We supply rack hardware to firms that cable offices and data rooms, and their crews now arrive with plugs already fitted to the fixed cables.
They need a 48-port shielded Cat6A feed-through patch panel, with an RJ45 socket at the front and another at the rear of every port.

1. Volume is 12,000 panels a year. Aim for a factory cost of 85 euros or less, packed.
2. It takes one unit of a 19-inch rack to EIA-310: face 482.6 mm wide and at most 43.7 mm high, screw centres 465.1 by 31.75 mm, and at most 450 mm wide behind the ears.
3. It reaches at most 125 mm behind the rack face, cable support included, and weighs at most 1.3 kg without cords, so that one person can hold it while driving the screws.
4. Sockets follow IEC 60603-7-51. Each port connects pin 1 to pin 1 and so on, and meets category 6A to 500 MHz as one connection.
5. Each port passes 100 W of power over Ethernet, about 0.5 A in each wire.
6. Every cord's shield reaches the rack's earth through less than 0.1 ohm. The rack offers an M6 screw.
7. Any cord may be pulled with 50 N, straight or at 45 degrees. Plugging in may take 30 N.
8. A faulty port is changed from the rear, by hand and without tools, while the other ports stay in service.
9. Fixed cables are up to 7 mm thick, and their boots end 28 mm behind the socket. The panel carries 50 N of them and bends none below 28 mm radius.
10. Rooms are dry and indoors. Plastics are rated V-0.

Our shop moulds, die-casts, machines, stamps, folds, welds, paints and plates, and it assembles electronics. Suppliers nearby offer extrusions, castings, circuit boards, springs, wire, cable, fasteners and turned parts.

## Design

**Two rows in one unit**

Forty-eight ports in one row would have less than 10 mm each, and an RJ45 opening alone is 11.9 mm wide. So there are two rows of 24. The 450 mm limit allows a pitch of 18.75 mm at the very most. I take 17.8, which leaves about 12 mm at each end for fixings.

The first choice is between one long circuit board with all 96 sockets and 48 separate couplers. The long board has fewer pieces, but one bad socket would take the whole panel out of service, and need 8 forbids that. I choose separate couplers, each with a socket at both ends, pushed in from behind.

The height adds up as follows: two couplers of 16.4, a middle strip of 7.4, 0.2 of clearance above and below, and two thicknesses of 1.5 mm sheet make 43.6 mm. Both rows turn their plug tabs outward, where fingers can reach them, so the middle is free for whatever holds the couplers.

The frame is DC01 steel. The faceplate folds back 11 mm at top and bottom. A coupler held by the 1.5 mm face alone, with 0.3 mm of side play, could tilt by 0.3/1.5, or 11 degrees. A second plate between the flanges' rear edges guides it again 11 mm back, which cuts that to about 2 degrees. The plate also ties the flanges together. A 50 N pull at 45 degrees puts 35 N across a rear plug, about 45 mm behind the face. The coupler turns about its sill, 1 mm deep, so the flange's edge takes about 35 × 44 / 10 = 154 N. I expect about 100 MPa in the frame, still to be tested.

**Getting one port out**

A latch at the coupler's side would need 1.5 mm for its beam and 1.1 for its travel. Neighbouring couplers are 2.4 mm apart. Even at the widest possible pitch the gap is 3.35, less a sheet to hook on. Between the rows there are 7.4 mm, so the latches go there, on both faces of a flat 1.5 mm rail.

Each hook sinks 1.1 mm into the rail. Two hooks opposite each other would collide in 1.5 mm of steel, so each latch sits 3.1 mm to one side of its coupler, and the two rows pass each other. A rearward pull of 50 N bears on 5 × 1.1 mm of hook, about 9 MPa, and draws the hook further in. Forward loads go through the latch's foot to the back of the faceplate. The lever stands 7 mm out behind the coupler for a finger.

**What a coupler may cost**

If frame, lead, ties and packing take 15 euros, a coupler may cost (85 − 15) / 48, about 1.45 euros. That rules out screws and machined parts.

For the shield I compare die-cast zinc with stamped foil. A zinc box with 0.8 mm walls weighs about 12 g, or 0.59 kg for 48. Two shells of 0.2 mm phosphor bronze weigh about 4 g, or 0.2 kg for 48. Zinc would bring the panel to about 1.4 kg, over the limit. The foil also gives me its springs free: fingers on the plug's sheath, locks between the shells, and a bow that presses on the flange. At 576,000 a year, each shell justifies a fast progressive die with bend radii of two thicknesses.

The insulator is two mouldings in V-0 polycarbonate, one for each socket. Tenons on one side and notches on the other make the halves alike, so one mould design serves all 96. The plug's catches are formed from the open inner end, so the mould has no slides.

**Contacts and signal**

There are 768 contacts in a panel. Each is phosphor bronze, 0.5 by 0.45 mm, with a hairpin that gives spring length in the 5.4 mm under the socket's floor. At 0.5 A, the section carries 0.5 / 0.225 = 2.2 A/mm². The tails stand in two rows, so holes in one row have 1.44 mm between their edges, where a single row would leave 0.42.

A 0.6 mm FR-4 board, 12 by 25 mm, joins the two sockets. They face opposite ways with their contacts on the same side, so all the tracks must cross. Four layers, one for each pair, allow that, and copper plates on the board, not in the model yet, are to cancel part of the plugs' crosstalk.

**Cords behind**

The boots end 60 mm behind the face. An upper cord comes to lie on the lower one of its column, 15.5 mm below its own socket. Tied 111 mm behind the face, it has 51 mm for its S-bend, so the radius is (51² + 15.5²) / (4 × 15.5) = 46 mm. Ties at 80 mm would give 10 mm. Over an empty lower port, an upper cord tied hard down drops 24.4 mm, the bar's sag included, and still bends at (51² + 24.4²) / (4 × 24.4) = 33 mm; ties at 101 mm would give about 23 mm there. The shelf therefore spans 88 to 120 mm. A lower coupler needs 31 mm to leave the frame and has 56 before it meets the shelf; then it is lifted over, by about 7 mm.

The bar is folded steel on four M3 studs. At 50 N on the tie line, each upper stud sees about 150 N.

**Making and building it**

All four steel pieces come from dies. The rail's tabs pass through the retaining plate and butt on the faceplate. The rail is laser welded to that plate, and the plate to the faceplate, all from behind, so the face stays clean, and the frame is nickel plated afterwards. Paint would insulate the earth path. Studs, nuts, toothed washer, cable ties and earth lead with its M6 lug are bought.

Contacts are stitched into the board and soldered. The housing halves slide over its ends and are welded ultrasonically. The front shield goes on, then the rear one until its locks click, then the latch is welded to the housing. Each coupler is tested before 48 of them are pushed into the frame. Cable bar and earth lead come last.

**Against the list**

The model that follows doesn't yet have the tuned board that category 6A needs. Its release waits for the costing (1), for category 6A to be settled (4), for a deeper hook or less play (7) and for the tests named below.

1. *Cost:* not costed. Foil shields, one housing shape and snap-in couplers serve it.
2. *Rack:* met without cords, at 482.6 by 43.6 mm (at most 43.7, so the folds may add no more than 0.1), 449 behind the ears (at most 450), on the given centres. Under 50 N, a bar level with the face's lower edge and with its ties at 101 mm would sag about 1.4 mm, and up to 1 mm of that would enter the next unit. Deeper hems would not fit, so the shelf's underside sits 2 mm above that edge. With the ties at 111 mm the arms are longer and sag more, at most 1.4 × (100 / 90)³ = 1.9 mm. The 2 mm should just take that up, so the sag is to be measured in the load test under 9; if it is larger, the bar needs thicker sheet.
3. *Depth and mass:* met, at 120 mm of the 125 allowed and about 1.0 kg of the 1.3.
4. *Sockets and signal:* the opening of 11.9 by 6.8 mm takes a plug of 11.68 by 6.6, but the standard's gauges are still to be tried in it. Pin order will be met once the board's tracks are laid out. Category 6A as one connection is missed on present estimates: crosstalk by up to 4 dB and return loss by about 5 dB. The port should pass the allowance for two connections, with 2 dB to spare in crosstalk and nothing at the ends of the tolerances. The board's plates must be tuned and measured before release. A question to the buyer: may a port count as two connections? If not, contacts and board must be worked out anew with a shorter signal path, which may cost the contacts spring travel.
5. *Power:* to be tested for heating.
6. *Earth:* to be tested. Every face in the path is plated metal.
7. *Pulls and plugging:* to be tested. The hook's 9 MPa is low for polycarbonate, but with every tolerance against it, a rocked coupler's hook may catch only about 0.2 mm. There 50 N would put 50 / (5 × 0.2) = 50 MPa on it, close to polycarbonate's yield at about 60, so before release the hook must reach deeper or the coupler's play must shrink.
8. *Changing a port:* the coupler needs no tool and the bar stays on. The port's cord must first be freed from its tie, so the ties packed with the panel are releasable ones, 4.8 mm wide, that open by hand. The upper cord must be pushed aside to lift out a lower coupler, so this is to be tried on a full panel.
9. *Cables:* the radius is met. Even tied hard down over an empty lower port, with the bar sagging, an upper cord of 7 mm bends at 33 mm, and one of 5 mm, which drops 1 mm more, at 32, where 28 is the least allowed. Carrying 50 N is to be tested.
10. *Rooms and plastics:* met for the couplers, by the V-0 polycarbonate and the FR-4 board. The earth lead's insulation and the ties must be ordered in V-0 to match; the model doesn't specify them yet.

One more weak spot remains: a 6-position telephone plug overbends the two outer contacts. They need more spring travel, unless the buyer can rule such plugs out, which is still to be asked.

design.py (build123d, millimetres) builds the pieces and their assembly, and ends with product, the parts list, where each made piece names the folder of its shop programs. Its other words: bodies: what moves as one, the first standing still; joins: how the copies of a body hold; joints: a tree, each at 0 in the pose drawn; after: joints that move first; holds_by: the pair that keeps a setting, or hand, or load; flexible: thin and springy; stops: copies that meet at the end of a range; cables: drawn only; order: each copy with the way it comes from, and how far; show: about six seconds of the product at work; stands: false if it is held, hung or bolted down; mounted: what a wall, door or bench holds; comes_out: pulls right out; prop: only held or worked on; flexes: a piece that bends as the hinge; bends: pressed aside as the other moves; limbs: a latch, tab or flap that bends as part of its piece; carries: the load of its use; yearly: how many are made in a year; spec: the ratings, loads, sizes and flows of such a product; tools: tool points with their payload.

FILE: design.py
"""48-port shielded Cat6A feed-through patch panel, 1U."""
from math import cos, radians, sin, tan

from build123d import *


# Faceplate; the ears are to EIA-310, 1U. Heights count from the middle of the panel, depths from its face.
PANEL_W, PANEL_H, PANEL_R = 482.6, 43.6, 4
SHEET, SHEET_R = 1.5, 0.8  # all steel pieces
RACK_X, RACK_Z, EAR_SLOT = 465.1, 31.75, (10, 7)
FLANGE_W, FLANGE_D = 449, 11
COLUMNS, PITCH = 24, 17.8
WINDOW_W, SILL_Z, WINDOW_Y, PUNCH_R = 15.2, 3.7, 3.1, 0.6
SLOT_W, SLOT_FRONT, SLOT_REAR, SLOT_R = 9, 5.3, 8.8, 0.4  # slots in the flanges, over the couplers' earth springs

# Retaining plate between the flanges' edges, and retaining rail between the rows; tabs locate both
CORNER_TAB, NOTCH_Z = 4, 1.6
RAIL_W, RAIL_D, SEAT_FRONT = 425, 31, 16
RAIL_TABS, RAIL_TAB_W, TAB_PLAY = 5, 2.5, 0.1
STUD_X, STUD_D, STUD_L, BAR_STUD_Z, EARTH_STUD_Z = 218.9, 3, 6, (-11, 2), 10.5

# Cable bar; cords 7 thick reach its ties in bends of R33 or more, the lower couplers come out ahead of it, and it has 2 to sag in
SHELF_FRONT, SHELF_REAR, SHELF_Z, SHELF_H, TIE_Y = 88, 120, -13.5, 6.3, 111
BAR_W, HEM_W, HEM_FRONT, HEM_REAR, TIE_SLOT, FOOT_SLOT = 428.6, 402, 16, 2, (7, 3.5), (3.8, 3.4)
FOOT_END, ARM_TOP, ARM_KNEE, ARM_REAR, ARM_END, ARM_R = -14.7, 6.5, 42, 102, -9.5, 2  # the feet reach lower than the shelf's folds

# Coupler. Heights count from its inner side, depths from the face of a socket.
BODY_W, BODY_H, BODY_L = 14.9, 16.4, 32
# RJ45 socket to IEC 60603-7-51
JACK_W, JACK_H, FLOOR_Z = 11.9, 6.8, 5.4
STEP_W, STEP_Z, KEY_W, KEY_Z = 6.3, 13.7, 4.06, 15
CATCH_Y, END_WALL_Y, CONTACT_PITCH = 2.4, 8.5, 1.02

# Latch. It lies to one side, so that those of both rows pass each other, and a coupler that is upside down won't go in
LATCH_X, LATCH_W, LATCH_T, LATCH_RISE, SIDE_PLAY = 3.1, 5, 1.5, 6.5, 0.25  # it is preloaded, so that it follows a coupler that rocks
WELD_Y, ROOT_Y, HOOK_Y, HOOK_T, END_PLAY = 2.5, 8, 27.8, 2.4, 0.5  # the hook has room to swing in, catches 1.1 deep, and a load draws it further in
LEVER_T, LEVER_END, RIBS, RIB = 1.1, 39, 3, 1
FLEX_Y, RELEASE = 12.5, 7.7  # it bends as if hinged there until its lever meets the coupler

# Shields. Their springs, the latch and the contacts are drawn free, a few tenths into what they press on.
FOIL, FOIL_R, SLIT, RELIEF, FOIL_PLAY = 0.2, 0.4, 0.4, 0.1, 0.05
LIP_BEND_Y, LIP_TURN, LIP_L = 1, 45, 0.5  # turned-in edges lead the coupler into the frame
EARTH_W, EARTH_Y, EARTH = 8, 3, (RELIEF, 5, 7, -10, 7)  # a bow that stands on the housing and presses on the flange with about 5 N
LAP_FRONT, LAP_REAR, LAP_H, LAP_SLANT = 11.5, 31, 5.4, 1.5  # the rear shield laps the front one along its four edges
SKIRT_L, SKIRT_Z = 6, 4.4  # side folds of the rear face
LOCK_W, LOCK_Y, LOCK_Z, LOCK, LOCK_PLAY = 2, 18, 3, (RELIEF, 4.5, 6), 0.15  # hold the front shield on
BOND_Y, BOND = 17, (RELIEF, 4, 4)  # springs that carry earth from shield to shield
FINGER_W, FINGER_Z = 2.5, 8.8  # they press on the plug's sheath 5 behind its nose, with about 1.5 N
FINGER = (0.3, 83, 2.8, 25, 0.6)  # flats and bends from the root, at the side fold

# Inside of the housing
WALL, BOTTOM_WALL, DRAFT, SHUT_OFF, EDGE_R, CORNER_R, LEAD_IN = 1.05, 1, 0.5, 3, 0.6, 0.3, 0.5
LIP_Y, WELL_W, NOSE_Z, FINGER_SLOT_Y, GROOVE_PLAY = 1.2, 8.8, 8.3, 4.6, 0.05
COMB_Y, COMB_Z, COMB_SLOT, PRELOAD = 9.6, 6.5, 0.6, 0.3
TENON_W, TENON_L, TENON_PLAY = 3, 1, 0.05

# Contacts and board. A contact presses with 1.0 to 1.7 N on plugs crimped from 5.89 to 6.15, and meets a latched plug
# at the 13 to 24 degrees of IEC 60603-7, so that only the blade touches it
CONTACT_W, CONTACT_T, CONTACT_R = 0.5, 0.45, 0.9
LEG_Z, LEG_RISE, BEAM_L, BEAM_RISE = 2.8, 10, 5.8, 22.5
HAIRPIN_Y, HAIRPIN_W, HAIRPIN_L = 2.65, 0.65, 0.8  # wider where it bends most
TAIL_SHORT, TAIL_LONG, TAIL_END, TAIL_POINT = 6.3, 8.1, 1.55, 0.15  # tail and solder stay clear of the well's floor
BOARD_W, BOARD_L, BOARD_T, BOARD_R, BOARD_Z = 12, 25, 0.6, 1, 1.75
BOARD_HOLE = 0.6  # the corners of a tail bite in it, and hold the contact for the solder wave

# Earth lead and RJ45 plug
WASHER_T, LUG_T, BARREL_D, BARREL_L, LUG_ARM, WIRE_D, RACK_LUG = 0.4, 0.8, 4, 6, 6.5, 3, (90, 54)
PLUG_W, PLUG_H, PLUG_L, PLUG_PLAY, SHOULDER, TAB_W, LEVER_W = 11.68, 6.6, 21.5, 0.1, 5.89, 6.1, 3.25
PLUG_Y, PLUG_Z = END_WALL_Y - PLUG_PLAY, FLOOR_Z + PLUG_PLAY + PLUG_H
TAB_ROOT, TAB_RISE = (PLUG_Y - 1.05, PLUG_Z + 0.8), 13

FOLD, FOIL_FOLD, HEM_R = SHEET + SHEET_R, FOIL + FOIL_R, SHELF_H / 2 - SHEET
HOUSING_W, SEAM_Y, CEILING_Z = BODY_W - 2 * FOIL, BODY_L / 2, FLOOR_Z + JACK_H
CHEEK = BODY_W / 2 - FOIL_FOLD  # half the flat of a shield's face
KEYWAY = ((JACK_W, CEILING_Z), (STEP_W, STEP_Z), (KEY_W, KEY_Z))
NOTCH_W, SEAT_W, SEAT_REAR = LATCH_W + 2 * SIDE_PLAY, LATCH_W + 2 * (LATCH_X + SIDE_PLAY), HOOK_Y + END_PLAY
LAP_W, SIDE_L, LOCK_CATCH = BODY_W + 2 * (FOIL + FOIL_PLAY), BODY_L - SKIRT_L - FOIL, LOCK_Y + RELIEF + LOCK[-1] + LOCK_PLAY
BEND_R = CONTACT_R + CONTACT_T / 2  # of a contact's middle line
LEG_START = (HAIRPIN_Y + BEND_R * sin(radians(LEG_RISE)), LEG_Z + BEND_R * (1 - cos(radians(LEG_RISE))))
TIP_Z = LEG_Z + 3 * BEND_R - CONTACT_R * cos(radians(BEAM_RISE)) + BEAM_L * sin(radians(BEAM_RISE))
COLUMN_X = [(n - (COLUMNS - 1) / 2) * PITCH for n in range(COLUMNS)]
RAIL_TAB_X = [(n - (RAIL_TABS - 1) / 2) * RAIL_TABS * PITCH for n in range(RAIL_TABS)]
PINS = [((4.5 - n) * CONTACT_PITCH, TAIL_SHORT if n % 2 else TAIL_LONG) for n in range(1, 9)]  # pins 1 to 8: x, tail
STUDS = [(side * STUD_X, z) for z in (*BAR_STUD_Z, EARTH_STUD_Z) for side in (-1, 1)]
BAR_STUDS = STUDS[:4]
REAR = Location((0, BODY_L, 0), (0, 0, 180))  # a coupler's rear socket
ON_Y0, ON_Z0, ON_X0 = (Align.CENTER, Align.MIN), (Align.CENTER, Align.CENTER, Align.MIN), (Align.MIN, Align.CENTER, Align.CENTER)


def across(y):
    """Sketch plane (x, z) at a depth; it faces the front."""
    return Plane.XZ.offset(-y)


def band(width, low, high, radius=0, mode=Mode.ADD):
    """A centred rectangle between two heights."""
    with Locations((0, low)):
        if radius:
            RectangleRounded(width, high - low, radius, align=ON_Y0, mode=mode)
        else:
            Rectangle(width, high - low, align=ON_Y0, mode=mode)


def bent(start, heading, thickness, radius, steps):
    """Section of a bent strip; steps are the flats and bends of its middle line, in turn."""
    with BuildLine() as middle:
        edge = PolarLine(start, steps[0], heading)
        for turn, flat in zip(steps[1::2], steps[2::2]):
            edge = JernArc(edge @ 1, edge % 1, radius + thickness / 2, turn)
            edge = PolarLine(edge @ 1, flat, direction=edge % 1)
    with BuildSketch() as section:
        trace(middle.line, thickness)
    return section.sketch


def channel(width, depth, thickness, radius):
    """Section of a U, by its outside sizes; its back lies on the x axis."""
    fold = thickness + radius
    return bent(((thickness - width) / 2, depth), -90, thickness, radius, (depth - fold, 90, width - 2 * fold, 90, depth - fold))


def make_faceplate():
    with BuildPart() as plate:
        with BuildSketch(Plane.YZ):
            add(channel(PANEL_H, FLANGE_D, SHEET, SHEET_R), rotation=-90)
        extrude(amount=FLANGE_W / 2, both=True)
        with BuildSketch(across(SHEET)):  # ears, with reliefs beside the flanges
            RectangleRounded(PANEL_W, PANEL_H, PANEL_R)
            Rectangle(FLANGE_W, PANEL_H, mode=Mode.SUBTRACT)
            with GridLocations(FLANGE_W + SHEET, PANEL_H, 2, 2):
                SlotCenterToCenter(2 * FOLD, SHEET, rotation=90, mode=Mode.SUBTRACT)
            with GridLocations(RACK_X, RACK_Z, 2, 2):
                SlotOverall(*EAR_SLOT, mode=Mode.SUBTRACT)
        extrude(amount=SHEET)
        with BuildSketch(across(SHEET)):  # port windows
            with GridLocations(PITCH, PANEL_H / 2 + SILL_Z, COLUMNS, 2):
                RectangleRounded(WINDOW_W, PANEL_H / 2 - SILL_Z, PUNCH_R)
        extrude(amount=SHEET, mode=Mode.SUBTRACT)
        with BuildSketch(Plane.XY.offset(PANEL_H / 2), Plane.XY.offset(FOLD - PANEL_H / 2)):  # they run through the bends
            with GridLocations(PITCH, 0, COLUMNS, 1):
                band(WINDOW_W, -WINDOW_Y, WINDOW_Y, PUNCH_R)
                band(SLOT_W, SLOT_FRONT, SLOT_REAR, SLOT_R)
            with GridLocations(FLANGE_W - CORNER_TAB, 0, 2, 1):  # notches for the retaining plate
                band(CORNER_TAB + 2 * TAB_PLAY, FLANGE_D - SHEET, FLANGE_D)
        extrude(amount=-FOLD, mode=Mode.SUBTRACT)
    return plate.part


def make_retaining_plate():
    """Its teeth tie the flanges together and guide each coupler a second time; its ends carry the studs."""
    with BuildPart() as plate:
        with BuildSketch(across(FLANGE_D)):
            Rectangle(FLANGE_W, PANEL_H - 2 * SHEET)
            with GridLocations(FLANGE_W - CORNER_TAB, 0, 2, 1):
                Rectangle(CORNER_TAB, PANEL_H)
            with GridLocations(PITCH, 0, COLUMNS, 1), PolarLocations(0, 2):
                band(WINDOW_W, SILL_Z, PANEL_H, PUNCH_R, Mode.SUBTRACT)
                with Locations((LATCH_X, 0)):
                    band(NOTCH_W, NOTCH_Z, 2 * SILL_Z, SLOT_R, Mode.SUBTRACT)
            with Locations(*[(x, 0) for x in RAIL_TAB_X]):
                RectangleRounded(RAIL_TAB_W + 2 * TAB_PLAY, SHEET + 2 * TAB_PLAY, 3 * TAB_PLAY, mode=Mode.SUBTRACT)
            with Locations(*STUDS):
                Circle(STUD_D / 2, mode=Mode.SUBTRACT)
        extrude(amount=SHEET)
    return plate.part


def make_rail():
    """Holds the latches. Its tabs pass through the retaining plate and butt on the faceplate, which sets their end play."""
    with BuildPart() as rail:
        with BuildSketch() as flat:
            band(RAIL_W, FLANGE_D, RAIL_D)
            fillet(flat.vertices().group_by(Axis.Y)[-1], SHEET)
            with Locations(*[(x, 0) for x in RAIL_TAB_X]):
                band(RAIL_TAB_W, SHEET, FLANGE_D)
            with GridLocations(PITCH, 0, COLUMNS, 1):
                band(SEAT_W, SEAT_FRONT, SEAT_REAR, SLOT_R, Mode.SUBTRACT)
        extrude(amount=SHEET / 2, both=True)
    return rail.part


def make_cable_bar():
    arm_x, arm_z, ankle = BAR_W / 2, SHELF_Z + SHEET_R, FLANGE_D + FOLD
    front, rear = SHELF_FRONT + SHELF_H / 2, SHELF_REAR - SHELF_H / 2
    with BuildPart() as bar:
        with BuildSketch(Plane.YZ):  # shelf, stiffened by two open hems
            add(bent((front + HEM_FRONT, SHELF_Z - SHELF_H + SHEET / 2), 180, SHEET, HEM_R, (HEM_FRONT, -180, rear - front, -180, HEM_REAR)))
        extrude(amount=HEM_W / 2, both=True)
        with BuildSketch(across(ARM_REAR)):  # its ends narrow and turn up
            with Locations((0, SHELF_Z - SHEET)):
                add(channel(BAR_W, FOLD + 1, SHEET, SHEET_R))
        extrude(amount=ARM_REAR - front)
        with BuildSketch(Plane.XY.offset(SHELF_Z)):
            Polygon((arm_x - FOLD, ARM_REAR), (HEM_W / 2, rear), (-HEM_W / 2, rear), (FOLD - arm_x, ARM_REAR), align=None)
        extrude(amount=-SHEET)
        with BuildSketch(Plane.YZ.offset(arm_x)) as side:
            Polygon((ankle, FOOT_END), (ARM_KNEE, FOOT_END), (front, arm_z), (ARM_REAR, arm_z),
                    (ARM_REAR, ARM_END), (ARM_KNEE, ARM_TOP), (ankle, ARM_TOP), align=None)
            fillet(side.vertices().sort_by(Axis.X)[2:].sort_by(Axis.Y)[-2:], ARM_R)
        arm = extrude(amount=-SHEET)
        with BuildSketch(Plane.XY.offset(FOOT_END)):
            add(bent((arm_x - SHEET / 2, ankle + 1), -90, SHEET, SHEET_R, (1, 90, FLANGE_W / 2 - arm_x - SHEET_R)))
        foot = extrude(amount=ARM_TOP - FOOT_END)
        mirror([arm, foot], Plane.YZ)
        fillet(bar.edges().filter_by(Axis.Y).filter_by(lambda e: abs(e.center().X) > STUD_X), ARM_R)
        with BuildSketch(across(FLANGE_D + SHEET)):
            with Locations(*BAR_STUDS):
                SlotOverall(*FOOT_SLOT)
        extrude(amount=SHEET, mode=Mode.SUBTRACT)
        with BuildSketch(Plane.XY.offset(SHELF_Z)):  # slots for cable ties
            with Locations((0, TIE_Y)), GridLocations(PITCH, 0, COLUMNS - 1, 1):
                SlotOverall(*TIE_SLOT, rotation=90)
        extrude(amount=-SHEET, mode=Mode.SUBTRACT)
    return bar.part


def drafted(width, low, high, start, end, radius=0, angle=DRAFT):
    """A block that has these sizes at the depth start, and tapers toward end."""
    with BuildPart() as block:
        with BuildSketch(across(start)):
            band(width, low, high)
        extrude(amount=start - end)
        draft(block.faces().filter_by(Axis.Y, reverse=True), across(start), angle if start > end else -angle)
        if radius:
            fillet(block.edges().group_by(Axis.Y)[1], radius)
    return block.part


def make_housing_block():
    with BuildPart() as block:
        add(drafted(HOUSING_W, FOIL, BODY_H - FOIL, SEAM_Y, FOIL, EDGE_R))
        chamfer(block.faces().sort_by(Axis.Y)[0].edges(), LEAD_IN)
    return block.part


def make_plug_cavity():
    """The rooms of a housing that open to its face."""
    grow = tan(radians(DRAFT)) * (END_WALL_Y - FOIL) / 2  # the socket has its standard size half way in
    with BuildPart() as cavity:
        add(drafted(JACK_W + 2 * grow, FLOOR_Z - grow, CEILING_Z + grow, FOIL, END_WALL_Y))
        for width, top in KEYWAY[1:]:
            add(drafted(width, FINGER_Z, top, FOIL, CATCH_Y))
        add(drafted(BODY_W, FINGER_Z - FINGER_W / 2 - SLIT, FINGER_Z + FINGER_W / 2 + SLIT, FOIL, FINGER_SLOT_Y))  # slots for the shield's fingers
    return cavity.part


def add_tenons(side, play):
    """They locate the halves: tenons on one side of a housing's inner end, and the notches for them on the other."""
    with BuildSketch(across(SEAM_Y)) as tenons:
        with Locations((side * (HOUSING_W - WALL) / 2, FLOOR_Z + JACK_H / 2)):
            Rectangle(WALL + 2 * play, TENON_W + 2 * play)
        with Locations((side * HOUSING_W / 4, BODY_H - FOIL - WALL / 2)):
            Rectangle(TENON_W + 2 * play, WALL + 2 * play)
    extrude(tenons.sketch, amount=-side * (TENON_L + play))


def make_inner_rooms():
    """The rooms of a housing that open to its inner end."""
    high, inside, lean = BODY_H - FOIL - WALL, HOUSING_W - 2 * WALL, 2 * tan(radians(SHUT_OFF))
    flare = BOARD_L / 2 * tan(radians(DRAFT))
    groove_top = BOARD_Z + BOARD_T + GROOVE_PLAY + flare
    with BuildPart() as rooms:
        for width, bottom, top, end, radius in (
            (inside, FLOOR_Z, high, COMB_Y, CORNER_R),  # bay behind the end wall
            (inside, CEILING_Z + WALL, high, CATCH_Y, CORNER_R),  # room behind the catches
            (inside, groove_top + BOTTOM_WALL, FLOOR_Z - BOTTOM_WALL, LIP_Y, 0),  # room under the socket's floor
            (inside, BOARD_Z - flare, groove_top, SEAM_Y - BOARD_L / 2 - GROOVE_PLAY, 0),  # grooves for the board
            (WELL_W, FOIL + BOTTOM_WALL, FLOOR_Z - BOTTOM_WALL, LIP_Y, CORNER_R),  # well for the hairpins and tails
        ):
            add(drafted(width, bottom, top, SEAM_Y, end, radius))
        add(drafted(WELL_W - 1 + lean * SEAM_Y, FLOOR_Z - 2 * WALL, COMB_Z, SEAM_Y, LIP_Y, angle=SHUT_OFF))  # the contacts rise through the floor
        add(drafted(STEP_W + lean * (SEAM_Y - CATCH_Y), NOSE_Z, KEY_Z, SEAM_Y, CATCH_Y, angle=SHUT_OFF))  # slot for the plug's nose
        with BuildSketch(across(COMB_Y)):  # comb; its tapered slots lead the contacts in, and their roofs preload them
            with GridLocations(CONTACT_PITCH, 0, len(PINS), 1):
                band(COMB_SLOT + lean * (COMB_Y - END_WALL_Y), FLOOR_Z, TIP_Z - PRELOAD)
        extrude(amount=COMB_Y - END_WALL_Y, taper=SHUT_OFF)
        add_tenons(-1, TENON_PLAY)
    return rooms.part


def make_housing():
    """Half a coupler's insulator, with one socket. Two are welded ultrasonically; the ridge that melts is left off"""
    with BuildPart() as housing:
        add(make_housing_block())
        add([make_plug_cavity(), make_inner_rooms()], mode=Mode.SUBTRACT)
        add_tenons(1, 0)
    return housing.part


def latch_back(y, below=0):
    """A point on the latch's sloping back, or so far below it."""
    return y, (ROOT_Y - y) * tan(radians(LATCH_RISE)) - below


def make_latch():
    """Its foot is the stop behind the faceplate, and its lever rests on the rail. It is welded to the front housing through the shield,
    ultrasonically; the ridge that melts is left off"""
    with BuildPart() as latch:
        with BuildSketch(Plane.YZ.offset(LATCH_X)):
            Polygon((SHEET, 0), (SHEET, -LEVER_T), latch_back(ROOT_Y, LATCH_T), latch_back(HOOK_Y, HOOK_T), latch_back(HOOK_Y, LEVER_T),
                    latch_back(LEVER_END, LEVER_T), latch_back(LEVER_END), (ROOT_Y, 0), (ROOT_Y, WALL), (WELD_Y, WALL), (WELD_Y, 0), align=None)
            with Locations(*[latch_back(LEVER_END - RIB * (1 + 2 * n), LEVER_T) for n in range(RIBS)]):  # finger grip
                Circle(RIB / 2)
        extrude(amount=LATCH_W / 2, both=True)
        add(make_housing_block(), mode=Mode.SUBTRACT)
    return latch.part


def add_springs(roots, width, steps):
    """Tongues of a shield, in their windows. Each starts along its root's x and bends toward its y."""
    with BuildPart() as tongue:
        extrude(bent((0, 0), 0, FOIL, FOIL_R, steps), amount=width / 2, both=True)
    with Locations(*roots):
        Box(tongue.part.bounding_box().max.X + SLIT, 2 * FOIL, width + 2 * SLIT, align=ON_X0, mode=Mode.SUBTRACT)
        add(tongue.part)


def root(origin, along, rise):
    return Plane(origin, x_dir=along, z_dir=Vector(along).cross(Vector(rise))).location


def add_mouth(socket):
    """A shield's RJ45 opening, with a finger at each side for the plug's sheath."""
    with BuildSketch(Plane(socket * across(FOIL).location)) as mouth:
        for width, top in KEYWAY:
            band(width + 2 * FOIL_PLAY, FLOOR_Z - FOIL_PLAY, top + FOIL_PLAY)
    extrude(mouth.sketch, amount=FOIL, mode=Mode.SUBTRACT)
    add_springs([socket * root((side * CHEEK, FOIL / 2, FINGER_Z), (-side, 0, 0), (0, 1, 0)) for side in (-1, 1)], FINGER_W, FINGER)


def make_front_shield():
    """Covers the face and both sides."""
    with BuildPart() as shield:
        with BuildSketch(Plane.XY.offset(FOIL_FOLD)):
            add(channel(BODY_W, SIDE_L, FOIL, FOIL_R))
        extrude(amount=BODY_H - 2 * FOIL_FOLD)
        with BuildSketch(Plane.YZ):  # windows for the rear shield's locks
            with Locations((LOCK_Y, LOCK_Z), (LOCK_Y, BODY_H - LOCK_Z)):
                Rectangle(LOCK_CATCH - LOCK_Y, LOCK_W + 2 * SLIT, align=(Align.MIN, Align.CENTER))
        extrude(amount=BODY_W, both=True, mode=Mode.SUBTRACT)
        add_mouth(Location())
        add_springs([root((side * (BODY_W - FOIL) / 2, BOND_Y, LOCK_Z), (0, -1, 0), (side, 0, 0)) for side in (-1, 1)], LOCK_W, BOND)
    return shield.part

def make_rear_shield():
    """Covers the rear, top and bottom, and earths the coupler on the flange."""
    wall = BODY_L - FOIL_FOLD - LIP_BEND_Y
    with BuildPart() as shield:
        with BuildSketch(Plane.YZ):  # face, top and bottom
            add(bent((BODY_L - FOIL / 2, BODY_H / 2), 90, FOIL, FOIL_R, (BODY_H / 2 - FOIL_FOLD, 90, wall, LIP_TURN, LIP_L)))
        extrude(amount=LAP_W / 2 - FOIL_FOLD, both=True)
        with BuildSketch(across(LAP_REAR)):  # laps
            with Locations((0, BODY_H)):
                add(channel(LAP_W, LAP_H, FOIL, FOIL_R), rotation=180)
        extrude(amount=LAP_REAR - LAP_FRONT)
        with BuildSketch(Plane.YZ):  # their slanting edges lead them over the front shield
            Polygon((LAP_FRONT, BODY_H - FOIL_FOLD), (LAP_FRONT, BODY_H - LAP_H), (LAP_FRONT + LAP_SLANT, BODY_H - LAP_H), align=None)
        extrude(amount=LAP_W, both=True, mode=Mode.SUBTRACT)
        mirror(about=Plane.XY.offset(BODY_H / 2))
        with BuildSketch(across(BODY_L)):  # room for the side folds
            with GridLocations(BODY_W, 0, 2, 1):
                band(2 * FOIL_FOLD, 0, BODY_H)
        extrude(amount=BODY_L - LAP_REAR, mode=Mode.SUBTRACT)
        with BuildSketch(Plane.XY.offset(SKIRT_Z)):
            with Locations((0, BODY_L)):
                add(channel(BODY_W, SKIRT_L, FOIL, FOIL_R), rotation=180)
        extrude(amount=BODY_H - FOIL_FOLD - SKIRT_Z)
        with BuildSketch():  # window that locates the latch's foot
            with Locations((LATCH_X, 0)):
                band(LATCH_W + 2 * FOIL_PLAY, WELD_Y - FOIL_PLAY, ROOT_Y + FOIL_PLAY)
        extrude(amount=FOIL, mode=Mode.SUBTRACT)
        add_mouth(REAR)
        locks = [root((side * (LAP_W - FOIL) / 2, LOCK_Y, z), (0, 1, 0), (-side, 0, 0)) for side in (-1, 1) for z in (LOCK_Z, BODY_H - LOCK_Z)]
        add_springs(locks, LOCK_W, LOCK)  # they spring through the front shield onto the housing
        add_springs([root((0, EARTH_Y, BODY_H - FOIL / 2), (0, 1, 0), (0, 0, 1))], EARTH_W, EARTH)
    return shield.part


def contact_steps(tail):
    """Flats and bends from the tail's end to the tip. The hairpin ends level, under the plug's body, and the beam rises from there."""
    rise, turn = radians(LEG_RISE), 90 + LEG_RISE
    leg = (tail - LEG_START[0] - BEND_R * (1 + sin(rise))) / cos(rise)
    return (LEG_START[1] + leg * sin(rise) - BEND_R * cos(rise) - TAIL_END, turn, leg, -turn - 90, HAIRPIN_L, BEAM_RISE, BEAM_L)


def make_contact(tail):
    """Stitched into the board from above, and soldered from below."""
    steps = contact_steps(tail)
    with BuildPart() as contact:
        with BuildSketch(Plane.YZ):
            add(bent((tail, TAIL_END), 90, CONTACT_T, CONTACT_R, steps))
        extrude(amount=CONTACT_W / 2, both=True)
        chamfer(contact.faces().sort_by(Axis.Z)[0].edges().filter_by(Axis.Y), TAIL_POINT)
        with BuildSketch(Plane.YZ):
            start = Vector(LEG_START) + Vector(HAIRPIN_L, 0).rotate(Axis.Z, LEG_RISE)
            add(bent(start, 180 + LEG_RISE, CONTACT_T, CONTACT_R, (HAIRPIN_L, *steps[3:5])))
        extrude(amount=HAIRPIN_W / 2, both=True)
    return contact.part


def make_short_contact():
    return make_contact(TAIL_SHORT)


def make_long_contact():
    return make_contact(TAIL_LONG)


def make_board():
    with BuildPart() as board:
        with BuildSketch():
            RectangleRounded(BOARD_W, BOARD_L, BOARD_R)
            with Locations(*[(side * x, side * (tail - SEAM_Y)) for side in (1, -1) for x, tail in PINS]):
                Circle(BOARD_HOLE / 2, mode=Mode.SUBTRACT)
        extrude(amount=BOARD_T)
    return board.part


def make_stud():
    """Self-clinching stud; its head and collar are pressed flush into the plate and are left off"""
    with BuildPart() as stud:
        Cylinder(STUD_D / 2, STUD_L, align=ON_Z0)
        chamfer(stud.edges().sort_by(Axis.Z)[-1], 0.35)
    return stud.part


def make_nut():
    with BuildPart() as nut:
        with BuildSketch():
            RegularPolygon(5.5 / 2, 6, major_radius=False)
            Circle(STUD_D / 2, mode=Mode.SUBTRACT)
        extrude(amount=2.4)
    return nut.part


def make_toothed_washer():
    with BuildPart() as washer:
        with BuildSketch():
            Circle(3)
            Circle(1.6, mode=Mode.SUBTRACT)
            with PolarLocations(3, 9):
                Rectangle(1.4, 0.6, mode=Mode.SUBTRACT)
        extrude(amount=WASHER_T)
    return washer.part


def make_lug(hole, barrel):
    """Ring lug; its tongue runs along -x to the crimp barrel."""
    with BuildPart() as lug:
        with BuildSketch():
            Circle(hole * 0.9)
            Rectangle(LUG_ARM + BARREL_D / 2, BARREL_D - LUG_T, align=(Align.MAX, Align.CENTER))
            Circle(hole / 2, mode=Mode.SUBTRACT)
        extrude(amount=LUG_T)
        with Locations(barrel):
            Cylinder(BARREL_D / 2, BARREL_L, align=ON_Z0)
    return lug.part


def make_panel_lug():
    return make_lug(3.2, Pos(-LUG_ARM, 0, LUG_T / 2))


def make_rack_lug():
    return make_lug(6.4, Pos(-LUG_ARM, 0, BARREL_D / 2) * Rot(0, -90, 0))


def make_plug():
    """RJ45 plug, as it sits in a socket; its metal sheath, blades and cord are left off"""
    low = PLUG_Z - PLUG_H
    with BuildPart() as plug:
        with BuildSketch(across(PLUG_Y)):
            band(PLUG_W, low, PLUG_Z)
        extrude(amount=PLUG_L)
        with BuildSketch(across(PLUG_Y + 2)):  # nose
            band(TAB_W, PLUG_Z, PLUG_Z + 1.2)
        extrude(amount=3)
        for length, depth in ((5, 0.6), (0.8, 2.2)):  # grooves down to the blades
            with BuildSketch(across(PLUG_Y)):
                with GridLocations(CONTACT_PITCH, 0, len(PINS), 1):
                    band(COMB_SLOT, low, low + depth)
            extrude(amount=length, mode=Mode.SUBTRACT)
    return plug.part


def make_plug_tab():
    with BuildPart() as tab:
        with BuildSketch(Plane.YZ):
            with Locations(TAB_ROOT):
                Rectangle(13, 0.7, -TAB_RISE, align=(Align.MAX, Align.CENTER))
        extrude(amount=TAB_W / 2, both=True)
        with BuildSketch(across(PLUG_Y - SHOULDER)):  # behind its shoulders it is a narrow lever
            band(PLUG_W, PLUG_Z, PLUG_Z + PLUG_H)
            band(LEVER_W, PLUG_Z, PLUG_Z + PLUG_H, mode=Mode.SUBTRACT)
        extrude(amount=PLUG_L, mode=Mode.SUBTRACT)
    return tab.part


CENTRE = Pos(0, 0, PANEL_H / 2)
PORTS = [CENTRE * Pos(x, 0, 0) * Rot(0, turn, 0) * Pos(0, 0, SILL_Z) for x in COLUMN_X for turn in (0, 180)]  # upper, lower, from the left
SOCKETS = [port * end for port in PORTS for end in (Location(), REAR)]
PALE = len(SOCKETS) - 4  # the last column is blue inside
SWAPPED, PLUGGED = 11, 26
EARTH_STUD = CENTRE * Pos(STUD_X, FLANGE_D, EARTH_STUD_Z) * Rot(-90, 0, 0)

if __name__ == "__main__":
    front, rear, housing, latch, board = make_front_shield(), make_rear_shield(), make_housing(), make_latch(), make_board()
    short, long, stud, nut = make_short_contact(), make_long_contact(), make_stud(), make_nut()
    assembly = Compound(children=[
        CENTRE * make_faceplate(),  # Faceplate-1
        CENTRE * make_retaining_plate(),  # Retaining plate-1
        CENTRE * make_rail(),  # Retaining rail-1
        CENTRE * make_cable_bar(),  # Cable bar-1
        *[CENTRE * Pos(x, FLANGE_D - SHEET, z) * Rot(-90, 0, 0) * stud for x, z in STUDS],  # Stud
        *[CENTRE * Pos(x, FLANGE_D + SHEET, z) * Rot(-90, 0, 0) * nut for x, z in BAR_STUDS],  # Nut
        EARTH_STUD * make_toothed_washer(),  # Toothed washer-1
        EARTH_STUD * Pos(0, 0, WASHER_T) * Rot(0, 0, 90) * make_panel_lug(),  # Earth lug-1
        EARTH_STUD * Pos(0, 0, WASHER_T + LUG_T) * nut,  # Nut-5
        Pos(*RACK_LUG, 0) * Rot(0, 0, 180) * make_rack_lug(),  # Rack lug-1
        *[port * front for port in PORTS],  # Front shield
        *[port * rear for port in PORTS],  # Rear shield
        *[port * latch for port in PORTS],  # Latch
        *[port * Pos(0, SEAM_Y, BOARD_Z) * board for port in PORTS],  # Board
        *[socket * housing for socket in SOCKETS[:PALE]],  # Housing
        *[socket * housing for socket in SOCKETS[PALE:]],  # Blue housing
        *[socket * Pos(x, 0, 0) * short for socket in SOCKETS for x, _ in PINS[0::2]],  # Short contact
        *[socket * Pos(x, 0, 0) * long for socket in SOCKETS for x, _ in PINS[1::2]],  # Long contact
        SOCKETS[PLUGGED - 1] * make_plug(),  # Plug-1
        SOCKETS[PLUGGED - 1] * make_plug_tab(),  # Plug tab-1
    ])


def contacts(socket):
    return [f"{kind} contact-{4 * socket - k}" for kind in ("Short", "Long") for k in range(4)]


def housing_of(socket):
    return f"Housing-{socket}" if socket <= PALE else f"Blue housing-{socket - PALE}"


def coupler(n):
    """A coupler's copies, joins and order of assembly."""
    front, rear, board, latch, up = f"Front shield-{n}", f"Rear shield-{n}", f"Board-{n}", f"Latch-{n}", 1 if n % 2 else -1
    halves, pins = [housing_of(2 * n - 1), housing_of(2 * n)], contacts(2 * n - 1) + contacts(2 * n)
    joins = [*[[pin, board, "solder"] for pin in pins], [*halves, "weld"], [front, rear, "snap"], [latch, halves[0], "weld"]]  # ultrasonic welds
    if n != SWAPPED:
        joins.append([latch, "Retaining rail-1", "snap"])
    steps = [{"put": [board]}, {"put": pins, "from": [0, 0, up], "travel": 5},
             *[{"put": [half], "from": [0, way, 0], "travel": SEAM_Y} for half, way in zip(halves, (-1, 1))],
             {"put": [front], "from": [0, -1, 0], "travel": BODY_L + 1}, from_behind(rear), {"put": [latch], "from": [0, 0, -up], "travel": 5}]
    return [front, rear, board, latch, *halves, *pins], joins, [{"group": f"coupler {n}", "steps": steps}, from_behind(f"@coupler {n}")]


def from_behind(*copies):
    return {"put": list(copies), "from": [0, 1, 0], "travel": BODY_L + 1}


COUPLERS = [coupler(n + 1) for n in range(len(PORTS))]
STUD_COPIES, LATCH, WAY_OUT = [f"Stud-{n + 1}" for n in range(len(STUDS))], f"Latch-{SWAPPED}", BODY_L + 8
LUG_END = (EARTH_STUD * Pos(0, -LUG_ARM, WASHER_T + LUG_T / 2 + BARREL_L)).position
product = {
    "name": "48-port shielded Cat6A feed-through patch panel, 1U",
    "yearly": 12000,
    "pieces": {
        "Faceplate": {"folder": "faceplate", "material": "steel DC01", "finish": "#e6dcc9 nickel"},
        "Retaining rail": {"folder": "rail", "material": "steel DC01", "finish": "#e6dcc9 nickel"},
        "Retaining plate": {"folder": "retaining_plate", "material": "steel DC01", "finish": "#e6dcc9 nickel"},
        "Cable bar": {"folder": "cable_bar", "material": "steel DC01", "finish": "#e6dcc9 nickel"},
        "Front shield": {"folder": "front_shield", "material": "phosphor bronze", "finish": "#dfd0bb nickel", "flexible": True},
        "Rear shield": {"folder": "rear_shield", "material": "phosphor bronze", "finish": "#dfd0bb nickel", "flexible": True},
        "Housing": {"folder": "housing", "material": "PC V0", "finish": "#eadcc4 plastic"},
        "Blue housing": {"folder": "housing", "material": "PC V0", "finish": "#0d1c46 plastic"},
        "Latch": {"folder": "latch", "material": "PC V0", "finish": "#eadcc4 plastic", "flexible": True},
        "Short contact": {"folder": "short_contact", "material": "phosphor bronze", "finish": "gold", "flexible": True},
        "Long contact": {"folder": "long_contact", "material": "phosphor bronze", "finish": "gold", "flexible": True},
        "Board": {"folder": "board", "material": "FR4", "finish": "#c8963c plastic"},
        "Stud": {"bought": "STUD M3x6", "finish": "#e6dcc9 nickel"},
        "Nut": {"bought": "ISO4032 M3"},
        "Toothed washer": {"bought": "toothed lock washer DIN 6798 A 3.2", "material": "spring steel", "finish": "zinc steel", "grams": 0.05},
        "Earth lug": {"bought": "right-angle ring lug M3, 2.5 mm2, tinned", "material": "copper", "finish": "tin", "grams": 0.7},
        "Rack lug": {"bought": "ring lug M6, 2.5 mm2, tinned", "material": "copper", "finish": "tin", "grams": 1.2},
        "Plug": {"bought": "shielded RJ45 plug", "material": "PC", "finish": "light grey plastic", "grams": 2, "prop": True},
        "Plug tab": {"bought": "shielded RJ45 plug", "material": "PC", "finish": "light grey plastic", "grams": 0.1, "prop": True, "flexible": True},
    },
    "bodies": {"frame": ["Faceplate-1"], "coupler": COUPLERS[SWAPPED - 1][0], "plug": ["Plug-1"], "tab": ["Plug tab-1"]},
    "joins": [["Retaining rail-1", "Retaining plate-1", "weld"], ["Retaining plate-1", "Faceplate-1", "weld"],  # laser welds from behind, at each tooth
              *[[stud, "Retaining plate-1", "press"] for stud in STUD_COPIES], *[join for _, joins, _ in COUPLERS for join in joins]],
    "limbs": [
        {"name": "latch", "of": LATCH, "box": [[0, FLEX_Y, -2 * SILL_Z], [BODY_W / 2, LEVER_END + 1, 0]],
         "at": list((PORTS[SWAPPED - 1] * Pos(LATCH_X, *latch_back(FLEX_Y, LATCH_T / 2))).position), "axis": [1, 0, 0], "range": [0, RELEASE]},
    ],
    "joints": [
        {"name": "swap", "type": "slide", "on": "frame", "moves": "coupler", "at": list(PORTS[SWAPPED - 1].position), "axis": [0, 1, 0],
         "range": [0, WAY_OUT], "comes_out": True, "after": {"latch": RELEASE}, "holds_by": ["latch", "Retaining rail-1"]},
        {"name": "unplug", "type": "slide", "on": "frame", "moves": "plug", "at": list(SOCKETS[PLUGGED - 1].position), "axis": [0, 1, 0],
         "range": [0, 12], "comes_out": True, "after": {"tab": TAB_RISE}, "holds_by": ["Plug tab-1", housing_of(PLUGGED)]},
        {"name": "tab", "type": "hinge", "on": "plug", "moves": "tab", "at": list((SOCKETS[PLUGGED - 1] * Pos(0, *TAB_ROOT)).position), "axis": [-1, 0, 0],
         "range": [0, TAB_RISE], "flexes": "Plug tab-1"},
    ],
    "stops": [{"joint": "swap", "at": 0, "between": [LATCH, "Faceplate-1"]}, {"joint": "unplug", "at": 0, "between": ["Plug-1", housing_of(PLUGGED)]}],
    "bends": [[f"Rear shield-{SWAPPED}", "Faceplate-1"], [LATCH, "Retaining rail-1"],
              *[[copy, "Plug-1"] for copy in (*contacts(PLUGGED), f"Rear shield-{PLUGGED // 2}")]],
    "cables": [{"d": WIRE_D, "finish": "green plastic", "through": [
        ["frame", list(LUG_END), [0, 1, 0]], ["frame", [STUD_X, BODY_L - 6, PANEL_H / 2], [0, 0.2, -1]],
        ["frame", [STUD_X, ARM_KNEE, WIRE_D / 2], [0, 1, 0]], ["frame", [STUD_X - 12, RACK_LUG[1], WIRE_D / 2], [-1, 0, 0]],
        ["frame", [RACK_LUG[0] + LUG_ARM + BARREL_L, RACK_LUG[1], BARREL_D / 2], [-1, 0, 0]]]}],
    "order": [
        {"put": ["Faceplate-1"]},
        {"group": "retainer", "steps": [{"put": ["Retaining plate-1"]}, {"put": STUD_COPIES, "from": [0, -1, 0], "travel": STUD_L + 1}, from_behind("Retaining rail-1")]},
        from_behind("@retainer"),
        *[step for _, _, steps in COUPLERS for step in steps],
        from_behind("Cable bar-1"), from_behind("Nut-1", "Nut-2", "Nut-3", "Nut-4"),
        from_behind("Toothed washer-1"), from_behind("Earth lug-1"), from_behind("Nut-5"),
        {"put": ["Rack lug-1"], "from": [0, 0, 1], "travel": PANEL_H},
        {"put": ["Plug-1", "Plug tab-1"], "from": [0, 1, 0], "travel": 12},
    ],
    "show": [
        {"move": {"tab": TAB_RISE}, "seconds": 0.4}, {"move": {"unplug": 12}, "seconds": 0.8}, {"move": {"unplug": 0}, "seconds": 0.8}, {"move": {"tab": 0}, "seconds": 0.3},
        {"move": {"latch": RELEASE}, "seconds": 0.5}, {"move": {"swap": WAY_OUT}, "seconds": 1.5}, {"move": {"swap": 0}, "seconds": 1.5}, {"move": {"latch": 0}, "seconds": 0.3},
    ],
    "carries": [{"on": ["Cable bar-1"], "newtons": 50}],  # 48 cords that hang 2 m
    "stands": False,
    "mounted": ["Faceplate-1"],
    "spec": {
        "size": [PANEL_W, SHELF_REAR, PANEL_H],
        "grams": 1000,
        "mates": [["Faceplate-1", "rack 19 1U"], ["Housing-1", "RJ45 jack"]],
        "swap": {"pull": [0, 1, 0], "grip": LATCH, "release": "latch", "tools": False},
        "loads": [{"on": "Housing-1", "newtons": 50, "way": [0, -1, 0]}, {"on": "Housing-2", "newtons": 50, "way": [0, 1, 0]},  # cords pulled
                  {"on": "Housing-2", "newtons": 50, "way": [0, 1, 1]},  # a rear cord pulled at 45 degrees
                  {"on": "Housing-1", "newtons": 30, "way": [0, 1, 0]}],  # a plug pushed in
        "amps": {"Short contact-1": 0.48, "Long contact-1": 0.48},  # 100 W of power over Ethernet: 0.96 A a pair
    },
}
